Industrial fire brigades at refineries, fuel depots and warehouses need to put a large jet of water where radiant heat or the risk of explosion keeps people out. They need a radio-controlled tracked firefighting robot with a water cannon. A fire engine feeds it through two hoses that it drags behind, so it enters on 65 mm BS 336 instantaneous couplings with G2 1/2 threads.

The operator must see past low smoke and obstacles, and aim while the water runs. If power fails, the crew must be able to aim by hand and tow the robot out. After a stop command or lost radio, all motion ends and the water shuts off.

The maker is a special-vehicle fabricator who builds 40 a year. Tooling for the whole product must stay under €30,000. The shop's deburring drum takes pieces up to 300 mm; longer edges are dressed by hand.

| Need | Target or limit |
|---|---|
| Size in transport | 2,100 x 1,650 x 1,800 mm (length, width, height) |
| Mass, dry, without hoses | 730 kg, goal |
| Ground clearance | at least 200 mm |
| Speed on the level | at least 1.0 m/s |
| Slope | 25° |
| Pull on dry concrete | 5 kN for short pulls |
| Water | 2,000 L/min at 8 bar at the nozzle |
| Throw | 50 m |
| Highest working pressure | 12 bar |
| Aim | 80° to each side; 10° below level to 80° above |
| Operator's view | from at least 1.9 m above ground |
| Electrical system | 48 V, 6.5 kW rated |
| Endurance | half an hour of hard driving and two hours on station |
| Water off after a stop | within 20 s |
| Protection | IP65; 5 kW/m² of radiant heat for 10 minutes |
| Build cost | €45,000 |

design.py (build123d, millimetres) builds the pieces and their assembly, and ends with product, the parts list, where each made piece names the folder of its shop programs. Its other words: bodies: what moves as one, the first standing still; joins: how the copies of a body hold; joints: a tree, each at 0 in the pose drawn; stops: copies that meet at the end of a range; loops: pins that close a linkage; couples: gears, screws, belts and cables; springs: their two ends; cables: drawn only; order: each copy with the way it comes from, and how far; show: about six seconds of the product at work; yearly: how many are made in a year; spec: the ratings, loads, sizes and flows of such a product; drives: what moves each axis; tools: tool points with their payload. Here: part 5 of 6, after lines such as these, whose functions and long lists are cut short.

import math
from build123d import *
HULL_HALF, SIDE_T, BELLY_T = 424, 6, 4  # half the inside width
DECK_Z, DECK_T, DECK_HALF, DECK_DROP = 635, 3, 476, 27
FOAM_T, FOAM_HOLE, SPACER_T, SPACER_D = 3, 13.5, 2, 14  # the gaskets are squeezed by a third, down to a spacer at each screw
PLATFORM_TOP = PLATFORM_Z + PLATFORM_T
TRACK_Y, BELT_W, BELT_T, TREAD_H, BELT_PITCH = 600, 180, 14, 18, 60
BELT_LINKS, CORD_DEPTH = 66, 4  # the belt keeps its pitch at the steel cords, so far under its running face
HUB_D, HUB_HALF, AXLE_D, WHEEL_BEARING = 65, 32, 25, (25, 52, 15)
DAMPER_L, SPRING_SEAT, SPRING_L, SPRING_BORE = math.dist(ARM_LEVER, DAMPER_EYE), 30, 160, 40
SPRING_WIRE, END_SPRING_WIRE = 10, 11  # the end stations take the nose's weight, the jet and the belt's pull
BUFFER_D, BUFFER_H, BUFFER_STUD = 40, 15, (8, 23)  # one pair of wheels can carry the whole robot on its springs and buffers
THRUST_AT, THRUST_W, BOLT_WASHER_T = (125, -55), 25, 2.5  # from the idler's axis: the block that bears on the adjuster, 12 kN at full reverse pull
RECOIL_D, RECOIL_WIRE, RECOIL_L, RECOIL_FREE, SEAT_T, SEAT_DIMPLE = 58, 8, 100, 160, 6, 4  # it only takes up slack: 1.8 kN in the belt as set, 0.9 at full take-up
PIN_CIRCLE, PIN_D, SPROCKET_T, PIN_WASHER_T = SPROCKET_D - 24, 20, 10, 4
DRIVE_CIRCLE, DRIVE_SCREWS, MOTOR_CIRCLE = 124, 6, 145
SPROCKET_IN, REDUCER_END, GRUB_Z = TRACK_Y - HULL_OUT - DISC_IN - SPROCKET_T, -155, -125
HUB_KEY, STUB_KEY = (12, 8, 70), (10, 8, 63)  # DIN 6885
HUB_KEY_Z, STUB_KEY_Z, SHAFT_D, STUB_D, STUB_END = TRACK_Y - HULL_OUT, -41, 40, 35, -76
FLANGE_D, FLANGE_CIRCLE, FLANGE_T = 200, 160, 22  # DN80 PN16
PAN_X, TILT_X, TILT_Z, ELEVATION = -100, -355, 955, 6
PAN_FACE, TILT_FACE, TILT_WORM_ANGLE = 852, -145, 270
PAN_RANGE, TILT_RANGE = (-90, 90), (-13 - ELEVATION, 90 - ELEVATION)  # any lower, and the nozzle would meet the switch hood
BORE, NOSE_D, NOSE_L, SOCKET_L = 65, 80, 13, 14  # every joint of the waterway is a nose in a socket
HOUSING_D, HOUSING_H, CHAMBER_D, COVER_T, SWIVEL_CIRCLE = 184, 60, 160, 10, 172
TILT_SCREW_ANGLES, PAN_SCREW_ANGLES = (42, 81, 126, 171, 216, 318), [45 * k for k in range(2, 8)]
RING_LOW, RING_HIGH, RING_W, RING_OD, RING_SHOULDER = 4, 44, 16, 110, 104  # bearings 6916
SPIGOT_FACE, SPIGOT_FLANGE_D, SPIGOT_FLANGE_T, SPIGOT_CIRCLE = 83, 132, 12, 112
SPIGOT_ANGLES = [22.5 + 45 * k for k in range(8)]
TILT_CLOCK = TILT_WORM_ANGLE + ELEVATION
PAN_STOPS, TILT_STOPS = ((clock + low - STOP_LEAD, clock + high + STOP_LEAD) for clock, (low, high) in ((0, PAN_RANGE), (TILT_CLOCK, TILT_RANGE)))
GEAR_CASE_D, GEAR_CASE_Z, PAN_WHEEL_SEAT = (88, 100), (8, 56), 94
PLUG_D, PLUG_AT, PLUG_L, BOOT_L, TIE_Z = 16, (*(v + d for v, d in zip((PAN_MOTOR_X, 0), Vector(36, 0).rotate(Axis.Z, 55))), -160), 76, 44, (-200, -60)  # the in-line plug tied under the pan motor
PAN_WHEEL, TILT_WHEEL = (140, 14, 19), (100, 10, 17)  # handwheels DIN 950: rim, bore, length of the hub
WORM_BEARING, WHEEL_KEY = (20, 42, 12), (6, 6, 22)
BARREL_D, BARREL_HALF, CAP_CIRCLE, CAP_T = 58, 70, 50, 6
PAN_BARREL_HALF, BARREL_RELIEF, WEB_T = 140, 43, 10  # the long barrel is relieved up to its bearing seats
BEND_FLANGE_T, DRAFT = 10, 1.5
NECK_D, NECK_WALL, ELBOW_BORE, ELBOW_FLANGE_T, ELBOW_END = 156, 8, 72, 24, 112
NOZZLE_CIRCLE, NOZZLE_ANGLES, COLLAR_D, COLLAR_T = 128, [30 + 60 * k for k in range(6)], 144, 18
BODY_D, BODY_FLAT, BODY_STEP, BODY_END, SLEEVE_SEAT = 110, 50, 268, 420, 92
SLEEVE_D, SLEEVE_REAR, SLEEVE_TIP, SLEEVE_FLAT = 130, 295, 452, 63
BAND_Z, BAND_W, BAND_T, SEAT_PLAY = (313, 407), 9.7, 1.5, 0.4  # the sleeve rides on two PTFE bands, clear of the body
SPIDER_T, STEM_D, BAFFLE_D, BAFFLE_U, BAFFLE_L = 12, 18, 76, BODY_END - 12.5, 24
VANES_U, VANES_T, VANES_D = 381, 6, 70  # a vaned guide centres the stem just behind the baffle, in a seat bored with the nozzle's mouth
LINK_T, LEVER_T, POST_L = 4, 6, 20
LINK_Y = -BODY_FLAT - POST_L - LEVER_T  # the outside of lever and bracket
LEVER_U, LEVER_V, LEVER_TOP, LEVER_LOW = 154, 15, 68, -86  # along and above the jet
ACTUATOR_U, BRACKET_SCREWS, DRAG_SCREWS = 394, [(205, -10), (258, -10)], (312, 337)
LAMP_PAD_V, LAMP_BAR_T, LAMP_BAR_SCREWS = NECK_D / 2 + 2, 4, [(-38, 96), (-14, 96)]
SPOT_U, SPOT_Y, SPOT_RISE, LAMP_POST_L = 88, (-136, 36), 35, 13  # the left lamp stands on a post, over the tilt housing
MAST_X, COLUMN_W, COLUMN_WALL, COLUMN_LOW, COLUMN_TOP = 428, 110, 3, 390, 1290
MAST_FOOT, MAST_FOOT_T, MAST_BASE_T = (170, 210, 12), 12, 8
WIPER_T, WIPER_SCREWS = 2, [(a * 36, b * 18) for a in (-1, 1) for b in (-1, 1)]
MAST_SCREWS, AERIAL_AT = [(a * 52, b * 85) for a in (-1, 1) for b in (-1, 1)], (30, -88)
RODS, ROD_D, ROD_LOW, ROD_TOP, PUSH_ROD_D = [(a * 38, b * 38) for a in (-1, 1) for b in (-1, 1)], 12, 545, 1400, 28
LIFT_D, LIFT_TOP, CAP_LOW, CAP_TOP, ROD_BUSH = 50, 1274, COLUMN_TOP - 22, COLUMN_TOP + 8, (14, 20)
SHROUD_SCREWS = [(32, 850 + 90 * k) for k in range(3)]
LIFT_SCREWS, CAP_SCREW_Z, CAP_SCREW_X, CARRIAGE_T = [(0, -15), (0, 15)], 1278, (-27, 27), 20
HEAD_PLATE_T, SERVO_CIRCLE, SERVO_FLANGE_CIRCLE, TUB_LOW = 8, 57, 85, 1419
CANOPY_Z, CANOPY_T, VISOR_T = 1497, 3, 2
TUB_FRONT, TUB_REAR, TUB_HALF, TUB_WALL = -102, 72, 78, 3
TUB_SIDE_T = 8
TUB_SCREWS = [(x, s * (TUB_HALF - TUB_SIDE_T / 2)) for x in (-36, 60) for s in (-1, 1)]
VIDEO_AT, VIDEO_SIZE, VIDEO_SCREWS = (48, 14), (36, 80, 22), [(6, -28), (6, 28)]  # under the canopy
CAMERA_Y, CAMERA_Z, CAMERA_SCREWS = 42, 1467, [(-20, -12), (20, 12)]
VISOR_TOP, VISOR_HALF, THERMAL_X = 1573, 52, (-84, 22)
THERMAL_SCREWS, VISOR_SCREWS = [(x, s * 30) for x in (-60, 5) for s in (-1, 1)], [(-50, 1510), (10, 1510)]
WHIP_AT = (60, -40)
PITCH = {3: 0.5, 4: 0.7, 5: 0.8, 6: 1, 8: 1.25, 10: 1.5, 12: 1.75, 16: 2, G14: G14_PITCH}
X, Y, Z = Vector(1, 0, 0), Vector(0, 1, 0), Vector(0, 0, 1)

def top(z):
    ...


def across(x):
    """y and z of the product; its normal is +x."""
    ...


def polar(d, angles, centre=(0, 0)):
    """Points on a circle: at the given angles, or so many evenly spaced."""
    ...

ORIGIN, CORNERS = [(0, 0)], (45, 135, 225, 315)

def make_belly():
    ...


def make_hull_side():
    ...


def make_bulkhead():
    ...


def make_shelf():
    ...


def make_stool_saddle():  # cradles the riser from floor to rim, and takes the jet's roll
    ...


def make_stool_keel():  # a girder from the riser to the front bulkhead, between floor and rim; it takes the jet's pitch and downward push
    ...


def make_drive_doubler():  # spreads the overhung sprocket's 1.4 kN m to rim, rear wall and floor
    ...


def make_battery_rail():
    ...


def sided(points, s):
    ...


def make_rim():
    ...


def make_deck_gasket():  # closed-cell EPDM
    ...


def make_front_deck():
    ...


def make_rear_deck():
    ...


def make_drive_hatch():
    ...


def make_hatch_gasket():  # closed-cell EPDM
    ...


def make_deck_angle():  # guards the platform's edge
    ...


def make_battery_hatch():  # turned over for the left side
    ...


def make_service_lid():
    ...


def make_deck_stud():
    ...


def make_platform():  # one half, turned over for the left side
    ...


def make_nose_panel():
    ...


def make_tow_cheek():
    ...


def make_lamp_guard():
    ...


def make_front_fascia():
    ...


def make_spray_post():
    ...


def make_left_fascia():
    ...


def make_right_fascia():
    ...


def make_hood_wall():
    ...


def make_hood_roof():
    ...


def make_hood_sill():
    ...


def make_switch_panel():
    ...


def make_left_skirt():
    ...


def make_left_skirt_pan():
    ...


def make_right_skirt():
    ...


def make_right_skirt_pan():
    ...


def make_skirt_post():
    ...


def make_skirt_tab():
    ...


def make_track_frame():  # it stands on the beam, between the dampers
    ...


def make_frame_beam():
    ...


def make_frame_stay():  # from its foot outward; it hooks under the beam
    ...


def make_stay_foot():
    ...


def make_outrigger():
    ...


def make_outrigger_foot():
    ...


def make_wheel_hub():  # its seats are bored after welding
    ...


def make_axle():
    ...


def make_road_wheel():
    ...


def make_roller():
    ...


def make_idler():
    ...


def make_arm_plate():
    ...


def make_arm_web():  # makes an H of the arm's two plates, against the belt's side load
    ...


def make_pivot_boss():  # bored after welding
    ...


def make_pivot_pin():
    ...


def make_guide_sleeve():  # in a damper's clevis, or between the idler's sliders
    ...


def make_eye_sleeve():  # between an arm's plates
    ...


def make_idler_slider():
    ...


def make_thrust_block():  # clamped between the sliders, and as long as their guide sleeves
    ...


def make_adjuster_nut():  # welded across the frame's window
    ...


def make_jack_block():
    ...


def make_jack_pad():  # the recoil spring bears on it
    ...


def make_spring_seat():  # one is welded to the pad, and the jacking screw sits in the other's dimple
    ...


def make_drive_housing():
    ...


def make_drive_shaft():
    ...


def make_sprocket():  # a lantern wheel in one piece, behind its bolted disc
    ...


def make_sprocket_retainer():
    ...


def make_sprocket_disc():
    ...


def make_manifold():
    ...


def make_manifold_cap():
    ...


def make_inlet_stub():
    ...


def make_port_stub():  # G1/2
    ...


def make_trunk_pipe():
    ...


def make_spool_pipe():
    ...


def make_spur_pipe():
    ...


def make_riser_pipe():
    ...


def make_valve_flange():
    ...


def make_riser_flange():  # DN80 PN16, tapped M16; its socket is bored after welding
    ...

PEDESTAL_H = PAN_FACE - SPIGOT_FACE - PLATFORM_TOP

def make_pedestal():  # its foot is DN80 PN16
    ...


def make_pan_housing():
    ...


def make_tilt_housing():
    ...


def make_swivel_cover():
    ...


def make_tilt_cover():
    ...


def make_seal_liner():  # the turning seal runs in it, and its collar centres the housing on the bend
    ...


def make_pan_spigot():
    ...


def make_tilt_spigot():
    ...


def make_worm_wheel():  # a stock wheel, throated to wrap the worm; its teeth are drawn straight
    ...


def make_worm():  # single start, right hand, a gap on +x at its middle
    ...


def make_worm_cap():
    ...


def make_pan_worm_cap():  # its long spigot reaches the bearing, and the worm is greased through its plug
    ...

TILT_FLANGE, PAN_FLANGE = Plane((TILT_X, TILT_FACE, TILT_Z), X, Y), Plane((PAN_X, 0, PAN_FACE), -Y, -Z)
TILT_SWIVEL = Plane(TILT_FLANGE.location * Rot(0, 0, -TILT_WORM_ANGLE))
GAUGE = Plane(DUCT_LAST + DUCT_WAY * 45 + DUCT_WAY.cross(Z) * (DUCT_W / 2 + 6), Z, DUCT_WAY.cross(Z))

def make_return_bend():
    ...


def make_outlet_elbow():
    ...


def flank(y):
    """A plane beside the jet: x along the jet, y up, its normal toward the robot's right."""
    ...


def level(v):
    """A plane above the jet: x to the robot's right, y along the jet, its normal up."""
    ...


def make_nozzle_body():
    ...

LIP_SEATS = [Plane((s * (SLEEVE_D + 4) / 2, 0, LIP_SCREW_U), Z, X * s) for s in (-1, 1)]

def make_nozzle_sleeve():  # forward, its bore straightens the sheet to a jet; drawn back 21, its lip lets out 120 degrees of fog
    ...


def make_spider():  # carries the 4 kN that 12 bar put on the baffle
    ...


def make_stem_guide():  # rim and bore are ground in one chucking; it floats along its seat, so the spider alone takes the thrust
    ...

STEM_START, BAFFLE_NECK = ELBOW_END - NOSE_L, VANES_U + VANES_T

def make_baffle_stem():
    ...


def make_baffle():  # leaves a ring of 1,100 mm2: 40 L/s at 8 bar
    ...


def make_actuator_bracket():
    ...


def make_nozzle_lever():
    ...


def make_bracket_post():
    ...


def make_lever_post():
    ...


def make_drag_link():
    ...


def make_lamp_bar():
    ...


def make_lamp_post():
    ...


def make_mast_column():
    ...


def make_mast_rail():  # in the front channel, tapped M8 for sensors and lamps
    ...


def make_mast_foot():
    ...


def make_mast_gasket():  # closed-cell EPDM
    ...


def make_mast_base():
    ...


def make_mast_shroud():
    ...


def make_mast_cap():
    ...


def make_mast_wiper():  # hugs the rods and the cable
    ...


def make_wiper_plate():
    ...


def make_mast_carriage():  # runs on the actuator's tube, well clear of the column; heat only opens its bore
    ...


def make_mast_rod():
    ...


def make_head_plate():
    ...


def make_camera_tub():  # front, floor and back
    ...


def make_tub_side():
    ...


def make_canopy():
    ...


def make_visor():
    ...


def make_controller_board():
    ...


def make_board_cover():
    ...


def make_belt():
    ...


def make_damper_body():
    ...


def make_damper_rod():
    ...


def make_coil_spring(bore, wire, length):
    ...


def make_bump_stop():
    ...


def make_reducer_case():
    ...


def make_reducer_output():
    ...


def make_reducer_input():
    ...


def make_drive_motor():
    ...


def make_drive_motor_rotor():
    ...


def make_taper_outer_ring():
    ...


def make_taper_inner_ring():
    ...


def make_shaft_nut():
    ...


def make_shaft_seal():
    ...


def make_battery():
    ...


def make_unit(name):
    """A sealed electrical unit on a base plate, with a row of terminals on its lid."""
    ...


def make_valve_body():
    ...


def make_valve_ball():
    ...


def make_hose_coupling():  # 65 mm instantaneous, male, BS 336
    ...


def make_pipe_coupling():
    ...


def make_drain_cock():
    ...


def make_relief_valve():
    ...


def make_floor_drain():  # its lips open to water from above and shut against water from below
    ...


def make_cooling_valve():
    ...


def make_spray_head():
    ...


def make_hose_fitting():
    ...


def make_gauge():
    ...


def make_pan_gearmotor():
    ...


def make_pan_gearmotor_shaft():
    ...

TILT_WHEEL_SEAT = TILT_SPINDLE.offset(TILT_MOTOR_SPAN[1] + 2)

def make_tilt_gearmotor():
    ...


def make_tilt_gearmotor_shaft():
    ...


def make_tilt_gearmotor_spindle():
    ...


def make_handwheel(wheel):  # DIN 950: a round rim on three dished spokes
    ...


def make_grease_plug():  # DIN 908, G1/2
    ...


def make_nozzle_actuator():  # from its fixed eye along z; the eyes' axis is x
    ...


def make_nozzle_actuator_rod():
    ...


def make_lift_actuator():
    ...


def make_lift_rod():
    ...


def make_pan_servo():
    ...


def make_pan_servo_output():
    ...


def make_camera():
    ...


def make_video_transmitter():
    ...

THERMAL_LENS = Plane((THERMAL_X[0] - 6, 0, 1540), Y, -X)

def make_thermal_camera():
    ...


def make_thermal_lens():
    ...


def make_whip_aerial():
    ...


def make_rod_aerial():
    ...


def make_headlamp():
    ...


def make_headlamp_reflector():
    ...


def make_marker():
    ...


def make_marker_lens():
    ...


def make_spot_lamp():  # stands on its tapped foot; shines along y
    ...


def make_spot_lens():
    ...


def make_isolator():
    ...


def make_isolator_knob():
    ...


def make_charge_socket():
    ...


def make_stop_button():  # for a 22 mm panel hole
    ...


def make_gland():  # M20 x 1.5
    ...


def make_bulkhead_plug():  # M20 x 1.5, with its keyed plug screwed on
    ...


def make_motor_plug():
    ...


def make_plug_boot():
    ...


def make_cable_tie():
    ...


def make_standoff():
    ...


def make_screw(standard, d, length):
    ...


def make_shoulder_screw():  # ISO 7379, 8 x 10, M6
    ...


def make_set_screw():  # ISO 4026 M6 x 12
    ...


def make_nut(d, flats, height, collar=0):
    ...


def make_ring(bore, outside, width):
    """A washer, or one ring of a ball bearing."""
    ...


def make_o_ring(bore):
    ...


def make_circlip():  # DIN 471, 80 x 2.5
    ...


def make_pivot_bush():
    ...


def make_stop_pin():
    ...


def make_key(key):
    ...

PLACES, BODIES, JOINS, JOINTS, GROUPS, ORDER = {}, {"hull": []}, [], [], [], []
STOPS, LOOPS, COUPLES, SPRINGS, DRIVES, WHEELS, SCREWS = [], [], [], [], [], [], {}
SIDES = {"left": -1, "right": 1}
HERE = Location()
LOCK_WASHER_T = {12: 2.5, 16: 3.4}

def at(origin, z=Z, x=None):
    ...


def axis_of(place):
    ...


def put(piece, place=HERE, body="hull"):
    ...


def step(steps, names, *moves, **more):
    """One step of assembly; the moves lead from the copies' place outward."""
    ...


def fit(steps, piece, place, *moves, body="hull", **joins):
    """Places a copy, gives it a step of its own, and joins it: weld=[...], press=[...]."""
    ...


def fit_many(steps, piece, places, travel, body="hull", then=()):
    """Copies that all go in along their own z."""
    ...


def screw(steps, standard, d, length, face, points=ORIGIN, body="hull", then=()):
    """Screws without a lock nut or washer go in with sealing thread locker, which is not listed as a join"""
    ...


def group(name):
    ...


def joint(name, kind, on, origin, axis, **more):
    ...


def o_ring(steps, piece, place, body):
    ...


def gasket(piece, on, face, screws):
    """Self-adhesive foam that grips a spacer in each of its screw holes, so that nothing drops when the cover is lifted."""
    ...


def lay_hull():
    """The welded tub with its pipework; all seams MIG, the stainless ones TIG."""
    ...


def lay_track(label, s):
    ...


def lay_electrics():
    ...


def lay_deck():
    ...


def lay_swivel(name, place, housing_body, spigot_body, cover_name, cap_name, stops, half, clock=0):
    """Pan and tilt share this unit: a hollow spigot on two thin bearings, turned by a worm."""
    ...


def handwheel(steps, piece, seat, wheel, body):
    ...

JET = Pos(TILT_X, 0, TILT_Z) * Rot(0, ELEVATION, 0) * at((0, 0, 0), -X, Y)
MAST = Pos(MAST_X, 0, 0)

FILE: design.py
def lay_monitor():
    ahead, right, over = axis_of(JET), Y, -Plane(JET).y_dir
    beside = lambda u, v, y: JET * at((y, -v, u), -X, Z)
    joint("pan", "hinge", "hull", (PAN_X, 0, PAN_FACE), Z, range=PAN_RANGE)
    joint("tilt", "hinge", "pan", JET.position, Y, range=TILT_RANGE)

    steps = group("spot lamps")
    fit(steps, "Lamp bar", JET, body="tilt")
    for y, rise in zip(SPOT_Y, (LAMP_POST_L, 0)):
        under = JET * level(LAMP_PAD_V).location * Pos(y, SPOT_U)
        if rise:
            fit_many(steps, "Lamp post", [under * Pos(0, 0, LAMP_BAR_T)], 20, "tilt")
        place = under * Pos(0, 0, LAMP_BAR_T + rise)
        step(steps, [put("Spot lamp", place, "tilt"), put("Spot lens", place, "tilt")], over * 30)
        screw(steps, "ISO7380", 8, 12 + rise, under * Rot(180, 0, 0), body="tilt")

    steps = group("nozzle")
    fit(steps, "Nozzle body", JET, body="tilt")
    o_ring(steps, "O-ring 75x3", JET * Pos(0, 0, STEM_START + 6), "tilt")
    o_ring(steps, "O-ring 87x3", JET * Pos(0, 0, BODY_END - 45), "tilt")
    for z in BAND_Z:
        o_ring(steps, "Guide band", JET * Pos(0, 0, z - BAND_W / 2), "tilt")
    fit(steps, "Spider", JET * Pos(0, 0, STEM_START - SPIDER_T), ahead * -20, body="tilt")
    fit(steps, "Baffle stem", JET, ahead * 340, body="tilt")
    screw(steps, "ISO4762", 8, 25, JET * Pos(0, 0, STEM_START - SPIDER_T) * Rot(180, 0, 0), body="tilt")
    fit(steps, "Stem guide", JET * Pos(0, 0, VANES_U), ahead * 50, body="tilt")
    fit(steps, "Baffle", JET * Pos(0, 0, BAFFLE_U), ahead * 40, body="tilt")
    screw(steps, "ISO4762", 8, 55, JET * Pos(0, 0, BAFFLE_U + BAFFLE_L), body="tilt")

    steps, place, motor = lay_swivel("tilt", TILT_SWIVEL.location, "pan", "tilt", "Tilt cover", "Worm cap", TILT_STOPS, BARREL_HALF, TILT_CLOCK)
    DRIVES.append({"joint": "tilt", "by": motor[:2], "rated": 130, "peak": 260, "speed": 10})  # 5 N m x 60 x 0.45
    seat = place * TILT_WHEEL_SEAT.location
    handwheel(steps, "Tilt handwheel", seat, TILT_WHEEL, "tilt handwheel")
    joint("tilt handwheel", "hinge", "pan", seat.position, axis_of(seat))
    COUPLES.append({"follows": "tilt handwheel", "drive": "tilt worm", "ratio": 2, "between": [motor[2], motor[1]], "unit": True})
    step(steps, "@nozzle", ahead * 40)
    screw(steps, "ISO4762", 6, 30, JET * Pos(0, 0, ELBOW_END + COLLAR_T), polar(NOZZLE_CIRCLE, NOZZLE_ANGLES), "tilt")
    step(steps, "@spot lamps", over * 60)
    screw(steps, "ISO4762", 6, 12, JET * level(LAMP_PAD_V + LAMP_BAR_T).location, LAMP_BAR_SCREWS, "tilt")
    fit(steps, "Nozzle sleeve", JET, ahead * 140, body="sleeve")
    for face in LIP_SEATS:
        fit_many(steps, "Set screw", [JET * face.location * Pos(0, 0, -0.1)], 14, "sleeve")
    fit(steps, "Lever post", beside(LEVER_U, LEVER_V, -BODY_FLAT), right * -30, body="tilt")
    fit(steps, "Nozzle lever", JET * flank(LINK_Y).location * Pos(LEVER_U, 0), right * -20, body="lever")
    end = LINK_Y - 0.2
    fit_many(steps, "Large washer M6", [beside(LEVER_U, LEVER_V, end)], 10, "tilt")
    screw(steps, "ISO4762", 6, 35, beside(LEVER_U, LEVER_V, end - 1.6), body="tilt")
    fit(steps, "Drag link", JET, over * -60, body="sleeve")
    screw(steps, "ISO4762", 5, 12, JET * at((0, SLEEVE_FLAT + LINK_T, 0), Y), [(0, -u) for u in DRAG_SCREWS], "sleeve")
    fit_many(steps, "Bracket post", [beside(u, v, -BODY_FLAT) for u, v in BRACKET_SCREWS], 30, "tilt")
    fit(steps, "Actuator bracket", JET * flank(LINK_Y).location, right * -30, body="tilt")
    screw(steps, "ISO4762", 6, 35, beside(0, 0, LINK_Y), [(u, -v) for u, v in BRACKET_SCREWS], "tilt")
    eye = JET * at((LINK_Y - 5, -LEVER_TOP, ACTUATOR_U), -Z, X)
    step(steps, actuator := [put("Nozzle actuator", eye, "nozzle actuator"), put("Nozzle actuator rod", eye, "nozzle")], right * -60)
    pins = [beside(u, v, LINK_Y) for u, v in ((ACTUATOR_U, LEVER_TOP), (LEVER_U, LEVER_TOP), (LEVER_U, LEVER_LOW))]
    for place, carrier in zip(pins, ("tilt", "lever", "lever")):
        fit_many(steps, "Shoulder screw", [place], 25, carrier)
    joint("nozzle actuator", "hinge", "tilt", pins[0].position, Y)
    joint("nozzle", "slide", "nozzle actuator", pins[0].position, -ahead, range=[-11, 4])
    joint("lever", "hinge", "tilt", beside(LEVER_U, LEVER_V, LINK_Y + LEVER_T / 2).position, Y)
    joint("sleeve", "slide", "tilt", JET.position, ahead)
    LOOPS.append({"between": ["nozzle", "lever"], "at": pins[1].position, "axis": Y})
    LOOPS.append({"between": ["sleeve", "lever"], "at": pins[2].position, "axis": Y, "type": "slot", "along": over})
    DRIVES.append({"joint": "nozzle", "by": actuator, "rated": 800, "peak": 1000, "speed": 4})

    steps, place, motor = lay_swivel("pan", PAN_FLANGE.location, "pan", "hull", "Swivel cover", "Pan worm cap", PAN_STOPS, PAN_BARREL_HALF)
    DRIVES.append({"joint": "pan", "by": motor, "rated": 130, "peak": 260, "speed": 24})
    fit_many(steps, "Grease plug", [PLACES["Pan worm cap"][0] * Pos(0, 0, CAP_T)], 20, "pan")
    handwheel(steps, "Pan handwheel", place * Pos(0, 0, PAN_WHEEL_SEAT), PAN_WHEEL, "pan worm")
    socket = place * Pos(*PLUG_AT)
    boots = [put("Plug boot", socket * end, "pan") for end in (Rot(180, 0, 0), Pos(0, 0, PLUG_L))]
    step(steps, [put("Motor plug", socket, "pan"), *boots], Y * -90)
    for z, boot in zip(TIE_Z, boots):
        step(steps, tie := put("Cable tie", place * Pos(0, 0, z), "pan"), in_place="tied")
        JOINS.extend([tie, other, "tie"] for other in (motor[0], boot))
    foot = Pos(PAN_X, 0, PLATFORM_TOP)
    fit(steps, "Pedestal", foot, Z * -30)
    screw(steps, "ISO4762", 6, 22, foot * Pos(0, 0, PEDESTAL_H - 12) * Rot(180, 0, 0), polar(SPIGOT_CIRCLE, SPIGOT_ANGLES))
    o_ring(steps, "O-ring 75x3", foot * Pos(0, 0, 6 - NOSE_L), "hull")

    step(ORDER, "@pan swivel", Z * 120)
    for p in polar(FLANGE_CIRCLE, SPIGOT_ANGLES):
        screw(ORDER, "ISO4017", 16, 40, foot * Pos(0, 0, 20), [p], then=[Vector(*p), Y * math.copysign(200, p[1]), Z * 300])
    steps = group("bend")
    bend = fit(steps, "Return bend", HERE, body="pan")
    for face in (PAN_FLANGE, TILT_FLANGE):  # bonded and sealed with retaining compound
        fit(steps, "Seal liner", face.location, face.z_dir * 20, body="pan", glue=[bend])
    step(ORDER, "@bend", Z * 40)
    for face, angles in ((PAN_FLANGE, PAN_SCREW_ANGLES), (TILT_SWIVEL, TILT_SCREW_ANGLES)):
        if face is TILT_SWIVEL:
            step(ORDER, "@tilt swivel", Y * 18, X * -100, Z * 300)
        screw(ORDER, "ISO10642", 6, 80, face.location * Pos(0, 0, -BEND_FLANGE_T) * Rot(180, 0, 0), polar(SWIVEL_CIRCLE, [-a for a in angles]), "pan")
    fit(ORDER, "Pressure gauge", GAUGE.location, GAUGE.z_dir * 20, body="pan")


def lay_mast():
    steps = group("column")
    column = fit(steps, "Mast column", MAST)
    deck = MAST * Pos(0, 0, DECK_Z)
    foot = deck * Pos(0, 0, SPACER_T)
    fit(steps, "Mast foot", foot, Z * -270, weld=[column])
    fit(steps, "Mast rail", MAST, X * -30, weld=[column])
    fit(steps, "Mast base", MAST * Pos(0, 0, COLUMN_LOW), Z * -30, weld=[column])
    step(steps, lift := [put("Lift actuator", MAST), put("Lift rod", MAST, "mast")], Z * 920)
    screw(steps, "ISO7380", 6, 20, MAST * Pos(0, 0, COLUMN_LOW - MAST_BASE_T) * Rot(180, 0, 0), LIFT_SCREWS)
    rods = group("rods")
    GROUPS.insert(-1, GROUPS.pop())
    fit(rods, "Mast carriage", MAST * Pos(0, 0, ROD_LOW), body="mast")
    fit_many(rods, "Mast rod", [MAST * Pos(*p) for p in RODS], 20, "mast")
    under = MAST * Pos(0, 0, ROD_LOW - CARRIAGE_T) * Rot(180, 0, 0)
    fit_many(rods, "Large washer M6", [under * Pos(*p) for p in RODS], 10, "mast")
    screw(rods, "ISO4762", 6, 30, under * Pos(0, 0, 1.6), RODS, "mast")
    step(steps, "@rods", Z * 930)
    guide = group("cap")
    GROUPS.insert(-1, GROUPS.pop())
    cap = fit(guide, "Mast cap", MAST)
    JOINS.extend([bush, cap, "press"] for bush in fit_many(guide, "Rod bush", [MAST * Pos(*p, CAP_TOP - ROD_BUSH[1]) for p in RODS], 25))
    step(steps, "@cap", Z * 150)
    for k, piece in enumerate(("Mast wiper", "Wiper plate")):
        fit(steps, piece, MAST * Pos(0, 0, CAP_TOP + k * WIPER_T), Z * 120)
    screw(steps, "ISO7380", 4, 12, MAST * Pos(0, 0, CAP_TOP + 2 * WIPER_T), WIPER_SCREWS)
    fit(steps, "Mast shroud", MAST, X * -130)
    for s in (-1, 1):
        screw(steps, "ISO7380", 5, 16, at((MAST_X, s * (COLUMN_W / 2 + 2), CAP_SCREW_Z), Y * s), [(x, 0) for x in CAP_SCREW_X])
        screw(steps, "ISO7380", 4, 5, at((MAST_X, s * (COLUMN_W / 2 + 2), 0), Y * s), sided(SHROUD_SCREWS, -s))
    gasket("Mast gasket", "Rear deck-1", deck, MAST_SCREWS)
    step(ORDER, "@column", Z * 300)
    screw(ORDER, "ISO4762", 6, 22, foot * Pos(0, 0, MAST_FOOT_T), MAST_SCREWS)
    fit(ORDER, "Rod aerial", foot * Pos(*AERIAL_AT, MAST_FOOT_T), Z * 30)
    joint("mast", "slide", "hull", (MAST_X, 0, COLUMN_TOP), Z, range=[-70, 670])
    DRIVES.append({"joint": "mast", "by": lift, "rated": 500, "peak": 750, "speed": 25})

    steps = group("neck")
    fit(steps, "Head plate", MAST * Pos(0, 0, ROD_TOP), body="mast")
    step(steps, servo := [put("Pan servo", MAST, "camera"), put("Pan servo output", MAST, "mast")], Z * 20)
    screw(steps, "ISO4762", 5, 16, MAST * Pos(0, 0, ROD_TOP) * Rot(180, 0, 0), polar(SERVO_CIRCLE, CORNERS), "mast")
    step(ORDER, "@neck", Z * 30)
    screw(ORDER, "ISO10642", 6, 20, MAST * Pos(0, 0, ROD_TOP + HEAD_PLATE_T), RODS + ORIGIN, "mast")
    steps = group("tub")
    tub = fit(steps, "Camera tub", MAST, body="camera")
    for s in (-1, 1):
        fit(steps, "Tub side", MAST * Pos(0, s * (TUB_HALF - TUB_SIDE_T / 2)), Y * s * 20, body="camera", weld=[tub])
    step(ORDER, "@tub", Z * 60)
    screw(ORDER, "ISO4762", 4, 10, MAST * Pos(0, 0, TUB_LOW + TUB_WALL), polar(SERVO_FLANGE_CIRCLE, CORNERS), "camera")
    for s in (-1, 1):
        place = MAST * at((TUB_FRONT + TUB_WALL, s * CAMERA_Y, CAMERA_Z), -X, -Y)
        fit(ORDER, "Camera", place, X * 10, Y * -s * 10, Z * 60, body="camera")
        screw(ORDER, "ISO7380", 3, 8, place * Pos(0, 0, TUB_WALL), CAMERA_SCREWS, "camera")
    steps = group("canopy")
    fit(steps, "Canopy", MAST, body="camera")
    step(steps, [put("Thermal camera", MAST, "camera"), put("Thermal lens", MAST * THERMAL_LENS.location, "camera")], Z * 20)
    screw(steps, "ISO7380", 4, 10, MAST * Pos(0, 0, CANOPY_Z - CANOPY_T) * Rot(180, 0, 0), THERMAL_SCREWS, "camera")
    place = MAST * Pos(*VIDEO_AT, CANOPY_Z - CANOPY_T)
    fit(steps, "Video transmitter", place, Z * -80, body="camera")
    screw(steps, "ISO7380", 4, 10, place * Pos(0, 0, CANOPY_T), VIDEO_SCREWS, "camera")
    fit(steps, "Visor", MAST, Z * 90, body="camera")
    for s in (-1, 1):
        screw(steps, "ISO7380", 4, 8, at((MAST_X, s * VISOR_HALF, 0), Y * s), [(x, -s * z) for x, z in VISOR_SCREWS], "camera")
    place = MAST * Pos(*WHIP_AT, CANOPY_Z)
    fit(steps, "Whip aerial", place, Z * 20, body="camera")
    fit_many(steps, "Nut M6", [place * Pos(0, 0, -CANOPY_T) * Rot(180, 0, 0)], 14, "camera")
    step(ORDER, "@canopy", Z * 90)
    screw(ORDER, "ISO7380", 4, 12, MAST * Pos(0, 0, CANOPY_Z), TUB_SCREWS, "camera")
    joint("camera", "hinge", "mast", (MAST_X, 0, TUB_LOW), Z, range=[-170, 170])
    DRIVES.append({"joint": "camera", "by": servo[::-1], "rated": 5, "peak": 10, "speed": 30})


lay_hull()
for label, s in SIDES.items():
    lay_track(label, s)
lay_electrics()
lay_deck()
lay_monitor()
lay_mast()


def copies(piece, shape=None):
    """All copies of a piece; a screw is made from its name."""
    shape = shape or make_screw(*SCREWS[piece])
    return [place * shape for place in PLACES[piece]]


if __name__ == "__main__":
    assembly = Compound(children=[
        *copies("Track belt", make_belt()),  # Track belt
        *copies("Manifold", make_manifold()),  # Manifold
        *copies("Manifold cap", make_manifold_cap()),  # Manifold cap
        *copies("Trunk pipe", make_trunk_pipe()),  # Trunk pipe
        *copies("Spool pipe", make_spool_pipe()),  # Spool pipe
        *copies("Pipe coupling", make_pipe_coupling()),  # Pipe coupling
        *copies("Valve flange", make_valve_flange()),  # Valve flange
        *copies("Riser pipe", make_riser_pipe()),  # Riser pipe
        *copies("Spur pipe", make_spur_pipe()),  # Spur pipe
        *copies("Belly", make_belly()),  # Belly
        *copies("Hull side", make_hull_side()),  # Hull side
        *copies("Drive doubler", make_drive_doubler()),  # Drive doubler
        *copies("Stool saddle", make_stool_saddle()),  # Stool saddle
        *copies("Stool keel", make_stool_keel()),  # Stool keel
        *copies("Battery rail", make_battery_rail()),  # Battery rail
        *copies("Inlet stub", make_inlet_stub()),  # Inlet stub
        *copies("Port stub", make_port_stub()),  # Port stub
        *copies("Drain cock", make_drain_cock()),  # Drain cock
        *copies("Relief valve", make_relief_valve()),  # Relief valve
        *copies("Floor drain", make_floor_drain()),  # Floor drain
        *copies("Bulkhead", make_bulkhead()),  # Bulkhead
        *copies("Shelf", make_shelf()),  # Shelf
        *copies("Rim", make_rim()),  # Rim
        *copies("Riser flange", make_riser_flange()),  # Riser flange
        *copies("Main valve body", make_valve_body()),  # Main valve body
        *copies("Main valve ball", make_valve_ball()),  # Main valve ball
        *copies("O-ring 75x3", make_o_ring(75)),  # O-ring 75x3
        *copies("Cooling valve", make_cooling_valve()),  # Cooling valve
        *copies("Inlet washer", make_ring(63, 75, 3)),  # Inlet washer
        *copies("Hose coupling", make_hose_coupling()),  # Hose coupling
        *copies("Cable gland", make_gland()),  # Cable gland
        *copies("Bulkhead plug", make_bulkhead_plug()),  # Bulkhead plug
        *copies("Gland nut", make_nut(20, 24, 3)),  # Gland nut

        *copies("Wheel hub", make_wheel_hub()),  # Wheel hub
        *copies("Arm plate", make_arm_plate()),  # Arm plate
        *copies("Idler slider", make_idler_slider()),  # Idler slider
        *copies("Arm web", make_arm_web()),  # Arm web
        *copies("Thrust block", make_thrust_block()),  # Thrust block
        *copies("Adjuster nut", make_adjuster_nut()),  # Adjuster nut
        *copies("Jack pad", make_jack_pad()),  # Jack pad
        *copies("Track frame", make_track_frame()),  # Track frame
        *copies("Frame beam", make_frame_beam()),  # Frame beam
        *copies("Frame stay", make_frame_stay()),  # Frame stay
        *copies("Stay foot", make_stay_foot()),  # Stay foot
        *copies("Guide sleeve", make_guide_sleeve()),  # Guide sleeve
        *copies("Eye sleeve", make_eye_sleeve()),  # Eye sleeve
        *copies("Spring seat", make_spring_seat()),  # Spring seat
        *copies("Recoil spring", make_coil_spring(RECOIL_D - 2 * RECOIL_WIRE, RECOIL_WIRE, RECOIL_L)),  # Recoil spring
        *copies("Pivot boss", make_pivot_boss()),  # Pivot boss
        *copies("Jack block", make_jack_block()),  # Jack block
        *copies("Outrigger", make_outrigger()),  # Outrigger
        *copies("Outrigger foot", make_outrigger_foot()),  # Outrigger foot
        *copies("Skirt post", make_skirt_post()),  # Skirt post
        *copies("Skirt tab", make_skirt_tab()),  # Skirt tab
        *copies("Lock nut M12", make_nut(12, 18, 10.8, 3.6)),  # Lock nut M12
        *copies("Nut M12", make_nut(12, 18, 10.8)),  # Nut M12
        *copies("Washer M10", make_ring(10.5, 20, 2)),  # Washer M10
        *copies("Washer M12", make_ring(13, 24, BOLT_WASHER_T)),  # Washer M12
        *copies("Pivot bush", make_pivot_bush()),  # Pivot bush
        *copies("Bump stop", make_bump_stop()),  # Bump stop
        *copies("Damper spring", make_coil_spring(SPRING_BORE, SPRING_WIRE, SPRING_L)),  # Damper spring
        *copies("Damper body", make_damper_body()),  # Damper body
        *copies("Damper rod", make_damper_rod()),  # Damper rod
        *copies("End damper spring", make_coil_spring(SPRING_BORE, END_SPRING_WIRE, SPRING_L)),  # End damper spring
        *copies("End damper body", make_damper_body()),  # End damper body
        *copies("End damper rod", make_damper_rod()),  # End damper rod
        *copies("Pivot pin", make_pivot_pin()),  # Pivot pin
        *copies("Clamp washer M12", make_ring(13, 35, 5)),  # Clamp washer M12
        *copies("Wheel bearing outer ring", make_ring(34.2, *WHEEL_BEARING[1:])),  # Wheel bearing outer ring
        *copies("Wheel bearing inner ring", make_ring(AXLE_D, 33.6, WHEEL_BEARING[2])),  # Wheel bearing inner ring
        *copies("Axle", make_axle()),  # Axle
        *copies("Road wheel", make_road_wheel()),  # Road wheel
        *copies("Lock washer M12", make_ring(13, 19.5, LOCK_WASHER_T[12])),  # Lock washer M12
        *copies("Roller", make_roller()),  # Roller
        *copies("Idler", make_idler()),  # Idler
        *copies("Reducer case", make_reducer_case()),  # Reducer case
        *copies("Reducer output", make_reducer_output()),  # Reducer output
        *copies("Reducer input", make_reducer_input()),  # Reducer input
        *copies("Drive motor", make_drive_motor()),  # Drive motor
        *copies("Drive motor rotor", make_drive_motor_rotor()),  # Drive motor rotor
        *copies("Set screw", make_set_screw()),  # Set screw
        *copies("Drive housing", make_drive_housing()),  # Drive housing
        *copies("Taper bearing cup", make_taper_outer_ring()),  # Taper bearing cup
        *copies("Taper bearing cone", make_taper_inner_ring()),  # Taper bearing cone
        *copies("Drive shaft", make_drive_shaft()),  # Drive shaft
        *copies("Shaft nut", make_shaft_nut()),  # Shaft nut
        *copies("Shaft seal", make_shaft_seal()),  # Shaft seal
        *copies("Stub key", make_key(STUB_KEY)),  # Stub key
        *copies("Hub key", make_key(HUB_KEY)),  # Hub key
        *copies("Sprocket disc", make_sprocket_disc()),  # Sprocket disc
        *copies("Sprocket", make_sprocket()),  # Sprocket
        *copies("Thick washer M8", make_ring(8.4, 21, PIN_WASHER_T)),  # Thick washer M8
        *copies("Sprocket retainer", make_sprocket_retainer()),  # Sprocket retainer
        *copies("Lock washer M16", make_ring(17, 25.4, LOCK_WASHER_T[16])),  # Lock washer M16
        *copies("Battery", make_battery()),  # Battery
        *copies("Motor driver", make_unit("Motor driver")),  # Motor driver
        *copies("Converter", make_unit("Converter")),  # Converter
        *copies("Contactor", make_unit("Contactor")),  # Contactor
        *copies("Fuse holder", make_unit("Fuse holder")),  # Fuse holder
        *copies("Branch fuses", make_unit("Branch fuses")),  # Branch fuses
        *copies("Radio", make_unit("Radio")),  # Radio
        *copies("Tilt sensor", make_unit("Tilt sensor")),  # Tilt sensor
        *copies("Board standoff", make_standoff()),  # Board standoff
        *copies("Controller board", make_controller_board()),  # Controller board
        *copies("Board cover", make_board_cover()),  # Board cover
        *copies("Emergency stop", make_stop_button()),  # Emergency stop
        *copies("Stop button nut", make_nut(22, 26, 3)),  # Stop button nut
        *copies("Tail lamp", make_marker()),  # Tail lamp
        *copies("Tail lens", make_marker_lens()),  # Tail lens
        *copies("Nose panel", make_nose_panel()),  # Nose panel
        *copies("Tow cheek", make_tow_cheek()),  # Tow cheek
        *copies("Headlamp", make_headlamp()),  # Headlamp
        *copies("Headlamp reflector", make_headlamp_reflector()),  # Headlamp reflector
        *copies("Lamp guard", make_lamp_guard()),  # Lamp guard
        *copies("Lock nut M5", make_nut(5, 8, 4.7, 1.5)),  # Lock nut M5
        *copies("Deck gasket", make_deck_gasket()),  # Deck gasket
        *copies("Spacer washer", make_ring(6.4, SPACER_D, SPACER_T)),  # Spacer washer
        *copies("Front deck", make_front_deck()),  # Front deck
        *copies("Deck stud", make_deck_stud()),  # Deck stud
        *copies("Hood sill", make_hood_sill()),  # Hood sill
        *copies("Hood wall", make_hood_wall()),  # Hood wall
        *copies("Hood roof", make_hood_roof()),  # Hood roof
        *copies("Switch panel", make_switch_panel()),  # Switch panel
        *copies("Isolator", make_isolator()),  # Isolator
        *copies("Isolator knob", make_isolator_knob()),  # Isolator knob
        *copies("Charge socket", make_charge_socket()),  # Charge socket
        *copies("Rear deck", make_rear_deck()),  # Rear deck
        *copies("Weld nut M6", make_nut(6, 11, 5)),  # Weld nut M6
        *copies("Service lid", make_service_lid()),  # Service lid
        *copies("Drive hatch", make_drive_hatch()),  # Drive hatch
        *copies("Hatch gasket", make_hatch_gasket()),  # Hatch gasket
        *copies("Deck angle", make_deck_angle()),  # Deck angle
        *copies("Battery hatch", make_battery_hatch()),  # Battery hatch
        *copies("Platform", make_platform()),  # Platform
        *copies("Front fascia", make_front_fascia()),  # Front fascia
        *copies("Marker lamp", make_marker()),  # Marker lamp
        *copies("Amber lens", make_marker_lens()),  # Amber lens
        *copies("Lock nut M4", make_nut(4, 7, 3.2, 1.8)),  # Lock nut M4
        *copies("Spray post", make_spray_post()),  # Spray post
        *copies("Spray head", make_spray_head()),  # Spray head
        *copies("Hose fitting", make_hose_fitting()),  # Hose fitting
        *copies("Left fascia", make_left_fascia()),  # Left fascia
        *copies("Left skirt", make_left_skirt()),  # Left skirt
        *copies("Left skirt pan", make_left_skirt_pan()),  # Left skirt pan
        *copies("Right fascia", make_right_fascia()),  # Right fascia
        *copies("Right skirt", make_right_skirt()),  # Right skirt
        *copies("Right skirt pan", make_right_skirt_pan()),  # Right skirt pan
        *copies("Nozzle body", make_nozzle_body()),  # Nozzle body
        *copies("O-ring 87x3", make_o_ring(87)),  # O-ring 87x3
        *copies("Guide band", make_ring(SLEEVE_SEAT - 2 * BAND_T, SLEEVE_SEAT, BAND_W)),  # Guide band
        *copies("Spider", make_spider()),  # Spider
        *copies("Baffle stem", make_baffle_stem()),  # Baffle stem
        *copies("Stem guide", make_stem_guide()),  # Stem guide
        *copies("Baffle", make_baffle()),  # Baffle
        *copies("Nozzle sleeve", make_nozzle_sleeve()),  # Nozzle sleeve
        *copies("Lever post", make_lever_post()),  # Lever post
        *copies("Nozzle lever", make_nozzle_lever()),  # Nozzle lever
        *copies("Large washer M6", make_ring(6.4, 18, 1.6)),  # Large washer M6
        *copies("Drag link", make_drag_link()),  # Drag link
        *copies("Bracket post", make_bracket_post()),  # Bracket post
        *copies("Actuator bracket", make_actuator_bracket()),  # Actuator bracket
        *copies("Nozzle actuator", make_nozzle_actuator()),  # Nozzle actuator
        *copies("Nozzle actuator rod", make_nozzle_actuator_rod()),  # Nozzle actuator rod
        *copies("Shoulder screw", make_shoulder_screw()),  # Shoulder screw
        *copies("Pan spigot", make_pan_spigot()),  # Pan spigot
        *copies("Tilt spigot", make_tilt_spigot()),  # Tilt spigot
        *copies("Swivel cover", make_swivel_cover()),  # Swivel cover
        *copies("Tilt cover", make_tilt_cover()),  # Tilt cover
        *copies("Seal liner", make_seal_liner()),  # Seal liner
        *copies("Stop pin", make_stop_pin()),  # Stop pin
        *copies("Swivel bearing outer ring", make_ring(95.05, RING_OD, RING_W)),  # Swivel bearing outer ring
        *copies("Swivel bearing inner ring", make_ring(NOSE_D, 94.95, RING_W)),  # Swivel bearing inner ring
        *copies("Wheel key", make_key(WHEEL_KEY)),  # Wheel key
        *copies("Worm wheel", make_worm_wheel()),  # Worm wheel
        *copies("Circlip", make_circlip()),  # Circlip
        *copies("Pan housing", make_pan_housing()),  # Pan housing
        *copies("Tilt housing", make_tilt_housing()),  # Tilt housing
        *copies("Worm", make_worm()),  # Worm
        *copies("Worm bearing outer ring", make_ring(27.5, *WORM_BEARING[1:])),  # Worm bearing outer ring
        *copies("Worm bearing inner ring", make_ring(WORM_BEARING[0], 27, WORM_BEARING[2])),  # Worm bearing inner ring
        *copies("Worm cap", make_worm_cap()),  # Worm cap
        *copies("Pan worm cap", make_pan_worm_cap()),  # Pan worm cap
        *copies("Grease plug", make_grease_plug()),  # Grease plug
        *copies("Tilt gearmotor", make_tilt_gearmotor()),  # Tilt gearmotor
        *copies("Tilt gearmotor shaft", make_tilt_gearmotor_shaft()),  # Tilt gearmotor shaft
        *copies("Tilt gearmotor spindle", make_tilt_gearmotor_spindle()),  # Tilt gearmotor spindle
        *copies("Tilt handwheel", make_handwheel(TILT_WHEEL)),  # Tilt handwheel
        *copies("Outlet elbow", make_outlet_elbow()),  # Outlet elbow
        *copies("Lamp bar", make_lamp_bar()),  # Lamp bar
        *copies("Spot lamp", make_spot_lamp()),  # Spot lamp
        *copies("Spot lens", make_spot_lens()),  # Spot lens
        *copies("Lamp post", make_lamp_post()),  # Lamp post
        *copies("Pan gearmotor", make_pan_gearmotor()),  # Pan gearmotor
        *copies("Pan gearmotor shaft", make_pan_gearmotor_shaft()),  # Pan gearmotor shaft
        *copies("Pan handwheel", make_handwheel(PAN_WHEEL)),  # Pan handwheel
        *copies("Plug boot", make_plug_boot()),  # Plug boot
        *copies("Motor plug", make_motor_plug()),  # Motor plug
        *copies("Cable tie", make_cable_tie()),  # Cable tie
        *copies("Pedestal", make_pedestal()),  # Pedestal
        *copies("Return bend", make_return_bend()),  # Return bend
        *copies("Pressure gauge", make_gauge()),  # Pressure gauge
        *copies("Mast column", make_mast_column()),  # Mast column
        *copies("Mast rail", make_mast_rail()),  # Mast rail
        *copies("Mast foot", make_mast_foot()),  # Mast foot
        *copies("Mast base", make_mast_base()),  # Mast base
        *copies("Lift actuator", make_lift_actuator()),  # Lift actuator
        *copies("Lift rod", make_lift_rod()),  # Lift rod
        *copies("Mast carriage", make_mast_carriage()),  # Mast carriage
        *copies("Mast rod", make_mast_rod()),  # Mast rod
        *copies("Mast cap", make_mast_cap()),  # Mast cap
        *copies("Rod bush", make_ring(ROD_D + 0.1, *ROD_BUSH)),  # Rod bush
        *copies("Mast wiper", make_mast_wiper()),  # Mast wiper
        *copies("Wiper plate", make_wiper_plate()),  # Wiper plate
        *copies("Mast shroud", make_mast_shroud()),  # Mast shroud
        *copies("Mast gasket", make_mast_gasket()),  # Mast gasket
        *copies("Rod aerial", make_rod_aerial()),  # Rod aerial
        *copies("Head plate", make_head_plate()),  # Head plate
        *copies("Pan servo", make_pan_servo()),  # Pan servo
        *copies("Pan servo output", make_pan_servo_output()),  # Pan servo output
        *copies("Camera tub", make_camera_tub()),  # Camera tub
        *copies("Tub side", make_tub_side()),  # Tub side
        *copies("Video transmitter", make_video_transmitter()),  # Video transmitter
        *copies("Camera", make_camera()),  # Camera
        *copies("Canopy", make_canopy()),  # Canopy
        *copies("Thermal camera", make_thermal_camera()),  # Thermal camera
        *copies("Thermal lens", make_thermal_lens()),  # Thermal lens
        *copies("Visor", make_visor()),  # Visor
        *copies("Whip aerial", make_whip_aerial()),  # Whip aerial
        *copies("Nut M6", make_nut(6, 10, 5.2)),  # Nut M6
        *copies("Bolt M16x35"),  # Bolt M16x35
        *copies("Bolt M12x50"),  # Bolt M12x50
        *copies("Bolt M12x40"),  # Bolt M12x40
        *copies("Bolt M12x70"),  # Bolt M12x70
        *copies("Bolt M12x80"),  # Bolt M12x80
        *copies("Bolt M12x100"),  # Bolt M12x100
        *copies("Cap screw M8x55"),  # Cap screw M8x55
        *copies("Bolt M12x25"),  # Bolt M12x25
        *copies("Cap screw M8x25"),  # Cap screw M8x25
        *copies("Bolt M8x16"),  # Bolt M8x16
        *copies("Cap screw M10x45"),  # Cap screw M10x45
        *copies("Cap screw M10x16"),  # Cap screw M10x16
        *copies("Bolt M16x40"),  # Bolt M16x40
        *copies("Cap screw M8x12"),  # Cap screw M8x12
        *copies("Cap screw M5x10"),  # Cap screw M5x10
        *copies("Cap screw M3x6"),  # Cap screw M3x6
        *copies("Cap screw M5x8"),  # Cap screw M5x8
        *copies("Button screw M4x12"),  # Button screw M4x12
        *copies("Button screw M5x20"),  # Button screw M5x20
        *copies("Button screw M4x6"),  # Button screw M4x6
        *copies("Button screw M4x10"),  # Button screw M4x10
        *copies("Button screw M6x12"),  # Button screw M6x12
        *copies("Button screw M6x16"),  # Button screw M6x16
        *copies("Button screw M8x20"),  # Button screw M8x20
        *copies("Button screw M6x14"),  # Button screw M6x14
        *copies("Button screw M4x16"),  # Button screw M4x16
        *copies("Cap screw M5x12"),  # Cap screw M5x12
        *copies("Bolt M10x16"),  # Bolt M10x16
        *copies("Cap screw M8x40"),  # Cap screw M8x40
        *copies("Cap screw M6x35"),  # Cap screw M6x35
        *copies("Cap screw M4x12"),  # Cap screw M4x12
        *copies("Countersunk screw M6x20"),  # Countersunk screw M6x20
        *copies("Cap screw M6x12"),  # Cap screw M6x12
        *copies("Countersunk screw M6x25"),  # Countersunk screw M6x25
        *copies("Button screw M8x12"),  # Button screw M8x12
        *copies("Button screw M8x25"),  # Button screw M8x25
        *copies("Cap screw M4x10"),  # Cap screw M4x10
        *copies("Cap screw M6x22"),  # Cap screw M6x22
        *copies("Countersunk screw M6x80"),  # Countersunk screw M6x80
        *copies("Button screw M6x20"),  # Button screw M6x20
        *copies("Cap screw M6x30"),  # Cap screw M6x30
        *copies("Button screw M5x16"),  # Button screw M5x16
        *copies("Cap screw M5x16"),  # Cap screw M5x16
        *copies("Button screw M3x8"),  # Button screw M3x8
        *copies("Button screw M4x8"),  # Button screw M4x8
        *copies("Button screw M4x5"),  # Button screw M4x5
    ])


def made(material, finish, *names, **more):
    return {n: {"folder": n.lower().replace(" ", "_"), "material": material, "finish": finish, **more} for n in names}


def bought(name, finish, material, grams, threads=None, **more):
    return {"bought": name, "finish": finish, "material": material, "grams": grams, **({"threads": threads} if threads else {}), **more}


def threads(plane, points, d, depth, male=False, pitch=None):
    """Threads from the plane along its normal."""
    return [{"male": male, "d": d, "pitch": pitch or PITCH[d], "from": plane.from_local_coords((*p, 0)), "to": plane.from_local_coords((*p, depth))} for p in points]


YELLOW, RED, BLACK = "#e6d012 paint", "#cf1410 paint", "black paint"
STEEL, STAINLESS, ALUMINIUM, SHEET_ALUMINIUM = "mild steel S235", "stainless steel 304", "aluminium 6061-T6", "aluminium 5052-H32"
DAMPER, END_DAMPER = (f"coil-over damper 226 x 40, {spring}, clevis and PTFE-lined eye" for spring in ("90 N/mm, preload 19 mm", "150 N/mm, preload 17 mm"))
REDUCER = "planetary reducer 142, 30:1, hollow keyed output 35, 750 N m"
MOTOR = "brushless motor 48 V 3 kW 3000 rpm, 9.5 N m, with encoder and 16 N m spring brake with latching hand release"
PAN_MOTOR = "planetary gear motor 56 mm with parallel-shaft gearbox, 24 V 180 W input, 240 rpm, 5 N m, 15 A peak, CAN driver, multi-turn absolute encoder, manual override"
TILT_MOTOR = "planetary gear motor 56 mm with 2:1 right-angle gearbox, 24 V 75 W input, 100 rpm, 5 N m, 6.3 A peak, CAN driver, multi-turn absolute encoder, manual override"
MOTOR_PLUG = "keyed in-line power connector, 2 poles 20 A and 2 poles 5 A, IP68"
NOZZLE_ACTUATOR, LIFT = "electric linear actuator 24 V, 800 N, stroke 15, self-locking, end switches", "in-line electric linear actuator 24 V, 500 N, stroke 740, self-locking, end switches"
SERVO, VALVE = "hollow rotary servo actuator 24 V, 5 N m, IP67, CAN, with loop-through socket", "wafer ball valve DN65 PN16, PTFE seats, O-ring faces, with 24 V 25 W spring-return quarter-turn actuator, 55 N m, shuts in 15 s without power"
TAPER, THIN = "taper roller bearing 30208, 40 x 80 x 19.75", "sealed deep groove ball bearing 6916-2RS, 80 x 110 x 16"
HEADLAMP, MARKER, TAIL, SPOT = "LED work lamp 24 V 40 W, flush, IP67", "LED marker lamp 24 V 1 W, amber, armoured", "LED tail lamp 24 V 1 W, armoured", "LED spot lamp 24 V 18 W, IP67"
THERMAL, ISOLATOR = "thermal camera 24 V 3 W, 640 x 512, IP67", "battery isolator switch 48 V 300 A"

PIECES = {
    **made(STEEL, YELLOW, "Belly", "Bulkhead", "Shelf", "Battery rail", "Rim", "Front deck", "Rear deck", "Battery hatch", "Service lid", "Deck stud", "Deck angle", "Nose panel", "Tow cheek", "Front fascia",
           "Left fascia", "Right fascia", "Hood wall", "Hood roof", "Hood sill", "Left skirt", "Left skirt pan", "Right skirt", "Right skirt pan", "Stool saddle", "Stool keel"),
    **made(STEEL, BLACK, "Lamp guard", "Outrigger", "Outrigger foot", "Skirt post", "Skirt tab", "Wheel hub", "Arm plate", "Pivot boss", "Idler slider", "Jack block", "Jack pad", "Spring seat", "Stay foot", "Drive housing",
           "Arm web", "Adjuster nut"),
    **made("structural steel S355", YELLOW, "Hull side", "Drive doubler"),
    **made("structural steel S355", BLACK, "Track frame", "Frame beam", "Frame stay"),
    **made("steel C45", "blackened steel", "Sprocket disc", "Sprocket retainer"),
    **made("alloy steel 42CrMo4", "blackened steel", "Sprocket"),
    **made("steel C45", "zinc steel", "Axle", "Thrust block"),
    **made("steel C45", "chrome", "Pivot pin"),
    **made("alloy steel 42CrMo4", "steel", "Drive shaft", "Worm"),
    **made(ALUMINIUM, "#262628 paint", "Road wheel", "Roller", "Idler"),
    **made(ALUMINIUM, BLACK, "Spray post", "Lamp post", "Mast column", "Mast rail", "Mast foot", "Mast base", "Mast cap", "Head plate"),
    **made(STAINLESS, "stainless steel", "Manifold", "Manifold cap", "Inlet stub", "Port stub", "Trunk pipe", "Spool pipe", "Spur pipe", "Riser pipe", "Valve flange", "Riser flange", "Pan spigot", "Tilt spigot", "Spider", "Baffle stem",
           "Stem guide", "Baffle", "Seal liner", "Actuator bracket", "Nozzle lever", "Bracket post", "Drag link"),
    **made(STAINLESS, "blackened steel", "Mast rod"),
    **made(STAINLESS, BLACK, "Lamp bar"),
    **made("aluminium A356", RED, "Pan housing", "Tilt housing", "Return bend", "Outlet elbow"),
    **made(ALUMINIUM, RED, "Pedestal", "Swivel cover", "Tilt cover", "Worm cap", "Pan worm cap", "Nozzle body"),
    **made(ALUMINIUM, "#4d4a44 anodised aluminium", "Nozzle sleeve"),
    **made("phosphor bronze", "bronze", "Lever post", "Guide sleeve", "Eye sleeve"),
    **made(SHEET_ALUMINIUM, "aluminium", "Switch panel", "Board cover"),
    **made(SHEET_ALUMINIUM, YELLOW, "Platform", "Drive hatch", "Visor"),
    **made("PA12", YELLOW, "Canopy"),
    **made(SHEET_ALUMINIUM, BLACK, "Mast shroud", "Wiper plate", "Camera tub", "Tub side"),
    **made("acetal (POM)", "black plastic", "Mast carriage"),
    **made("rubber EPDM", "black rubber", "Mast wiper"),
    **made("foam", "black rubber", "Deck gasket", "Mast gasket", "Hatch gasket"),
    **made("FR4", "green plastic", "Controller board"),
    **{name: {"bought": f"{standard} M{d}x{length}", "finish": "stainless steel"} for name, (standard, d, length) in SCREWS.items()},
    **{f"Lock nut M{d}": {"bought": f"ISO10511 M{d}"} for d in (4, 5, 12)},
    **{f"Nut M{d}": {"bought": f"ISO4032 M{d}"} for d in (6, 12)},
    **{f"Washer M{d}": {"bought": f"ISO7089 M{d}", "finish": "stainless steel"} for d in (10, 12)},
    "Weld nut M6": bought("hexagon weld nut DIN 929 M6", "steel", STEEL, 3, threads(top(0), ORIGIN, 6, 5)),
    **{f"Lock washer M{d}": bought(f"wedge-locking washer pair DIN 25201 M{d}", "zinc steel", "steel C45", grams) for d, grams in ((12, 3), (16, 7))},
    "Spacer washer": bought("spacer washer 6.4 x 14 x 2", "stainless steel", STAINLESS, 2),
    "Inlet washer": bought("flat sealing washer 63 x 75 x 3", "black rubber", "rubber EPDM", 5),
    "Set screw": {"bought": "ISO4026 M6x12"},
    "Large washer M6": bought("large washer ISO 7093 M6", "stainless steel", STAINLESS, 3),
    "Thick washer M8": bought("thick washer DIN 7349 M8", "stainless steel", STAINLESS, 9),
    "Clamp washer M12": bought("hardened clamp washer DIN 6340 M12", "blackened steel", "steel C45", 32),
    **{f"Wheel bearing {ring} ring": {"bought": "BEARING 6205"} for ring in ("outer", "inner")},  # sealed on both sides, 2RS
    **{f"Worm bearing {ring} ring": {"bought": "BEARING 6004"} for ring in ("outer", "inner")},
    **{f"Swivel bearing {ring} ring": bought(THIN, "ground steel", "bearing steel 100Cr6", 190) for ring in ("outer", "inner")},
    **{f"O-ring {bore}x3": {"bought": f"ORING {bore}x3"} for bore in (75, 87)},
    "Taper bearing cup": bought(TAPER, "ground steel", "bearing steel 100Cr6", 139),
    "Taper bearing cone": bought(TAPER, "ground steel", "bearing steel 100Cr6", 281),
    "Shaft nut": bought("self-locking bearing nut KM8, M40x1.5", "steel", "steel", 85, threads(top(0), ORIGIN, SHAFT_D, 9, pitch=1.5)),
    "Shaft seal": bought("rotary shaft seal 50 x 80 x 10, type AS", "black rubber", "rubber NBR", 45),
    "Circlip": bought("shaft circlip DIN 471 80 x 2.5", "blackened steel", "spring steel", 27, flexible=True),
    "Pivot bush": bought("flanged plain bush ISO 3547 25 x 28 x 21.5, bronze-backed PTFE, 140 MPa", "bronze", "phosphor bronze", 27),
    "Rod bush": bought("plain bush ISO 3547 12 x 14 x 20, bronze-backed PTFE", "bronze", "phosphor bronze", 6),
    "Guide band": bought("split guide band 89 x 92 x 9.7, bronze-filled PTFE", "#6b5a48 plastic", "PTFE", 12, flexible=True),
    "Stop pin": bought("hardened parallel pin ISO 8734 8 m6 x 30, stainless", "stainless steel", "stainless steel 420", 12),
    "Worm wheel": bought("throated worm wheel DIN 3975, module 2.5, 60 teeth, for a single-start worm 32, bored 80 with two keyways", "bronze", "phosphor bronze", 2050),
    "Recoil spring": bought(f"compression spring {RECOIL_WIRE} x {RECOIL_D} x {RECOIL_FREE}, 7 active coils, ground ends, 48 N/mm", BLACK, "spring steel", 560),
    **{name: bought("parallel key DIN6885 A {} x {} x {}".format(*key), "steel", "steel C45", round(math.prod(key) * 0.0075)) for name, key in (("Hub key", HUB_KEY), ("Stub key", STUB_KEY), ("Wheel key", WHEEL_KEY))},
    "Shoulder screw": bought("shoulder screw ISO 7379 8 x 10, M6, 12.9, zinc flake", "zinc steel", "alloy steel 42CrMo4", 11, threads(top(0), ORIGIN, 6, -11, True)),
    "Track belt": bought(f"endless rubber track belt {BELT_W} x {BELT_PITCH} x {BELT_LINKS}, steel cord {CORD_DEPTH} under the running face, steel-cored drive lugs for {PIN_D} pins on a {PIN_CIRCLE} circle, flame-retardant", "#1c1c1c rubber", "rubber NR", 24000),
    "Damper body": bought(DAMPER, BLACK, "steel", 600),
    "Damper rod": bought(DAMPER, "chrome", "steel", 350),
    "Damper spring": bought(DAMPER, BLACK, "spring steel", 1050),
    "End damper body": bought(END_DAMPER, BLACK, "steel", 600),
    "End damper rod": bought(END_DAMPER, "chrome", "steel", 350),
    "End damper spring": bought(END_DAMPER, BLACK, "spring steel", 1130),
    "Bump stop": bought("rubber buffer {} x {}, 70 Shore A, one stud M{} x {}".format(BUFFER_D, BUFFER_H, *BUFFER_STUD), "black rubber", "rubber NR", 48, threads(top(0), ORIGIN, *BUFFER_STUD, True)),
    "Reducer case": bought(REDUCER, "dark grey paint", "steel", 12000, threads(top(-SIDE_T), polar(DRIVE_CIRCLE, DRIVE_SCREWS), 10, -22) + threads(top(REDUCER_END), polar(MOTOR_CIRCLE, CORNERS), 8, 18)),
    "Reducer output": bought(REDUCER, "steel", "steel", 1250, threads(across(-STUB_D / 2), [(0, STUB_KEY_Z)], 6, -12.4)),
    "Reducer input": bought(REDUCER, "steel", "steel", 1200, threads(across(13.8), [(0, GRUB_Z)], 6, 16)),
    "Drive motor": bought(MOTOR, BLACK, "aluminium", 10500),
    "Drive motor rotor": bought(MOTOR, "steel", "steel", 3500),
    "Battery": bought("lithium battery pack 48 V 100 Ah, with fuse, protection board and thermistor", "dark grey paint", "steel", 45000),
    "Motor driver": bought("brushless motor driver 48 V, 80 A rated, 200 A peak, CAN, brake output", "aluminium", "aluminium", 2000),
    "Converter": bought("DC-DC converter 48 V to 24 V, 40 A", "aluminium", "aluminium", 1200),
    "Contactor": bought("DC contactor 500 A, coil 24 V, with precharge", "black plastic", "PA6-GF30", 450),
    "Fuse holder": bought("fuse box 58 V with 250 A, 30 A and 40 A fuses, the last with a blocking diode", "black plastic", "PA6-GF30", 260),
    "Branch fuses": bought("fuse box 58 V with two 125 A fuses", "black plastic", "PA6-GF30", 220),
    "Radio": bought("radio control transceiver 24 V 10 W, CAN", "dark grey paint", "aluminium", 320),
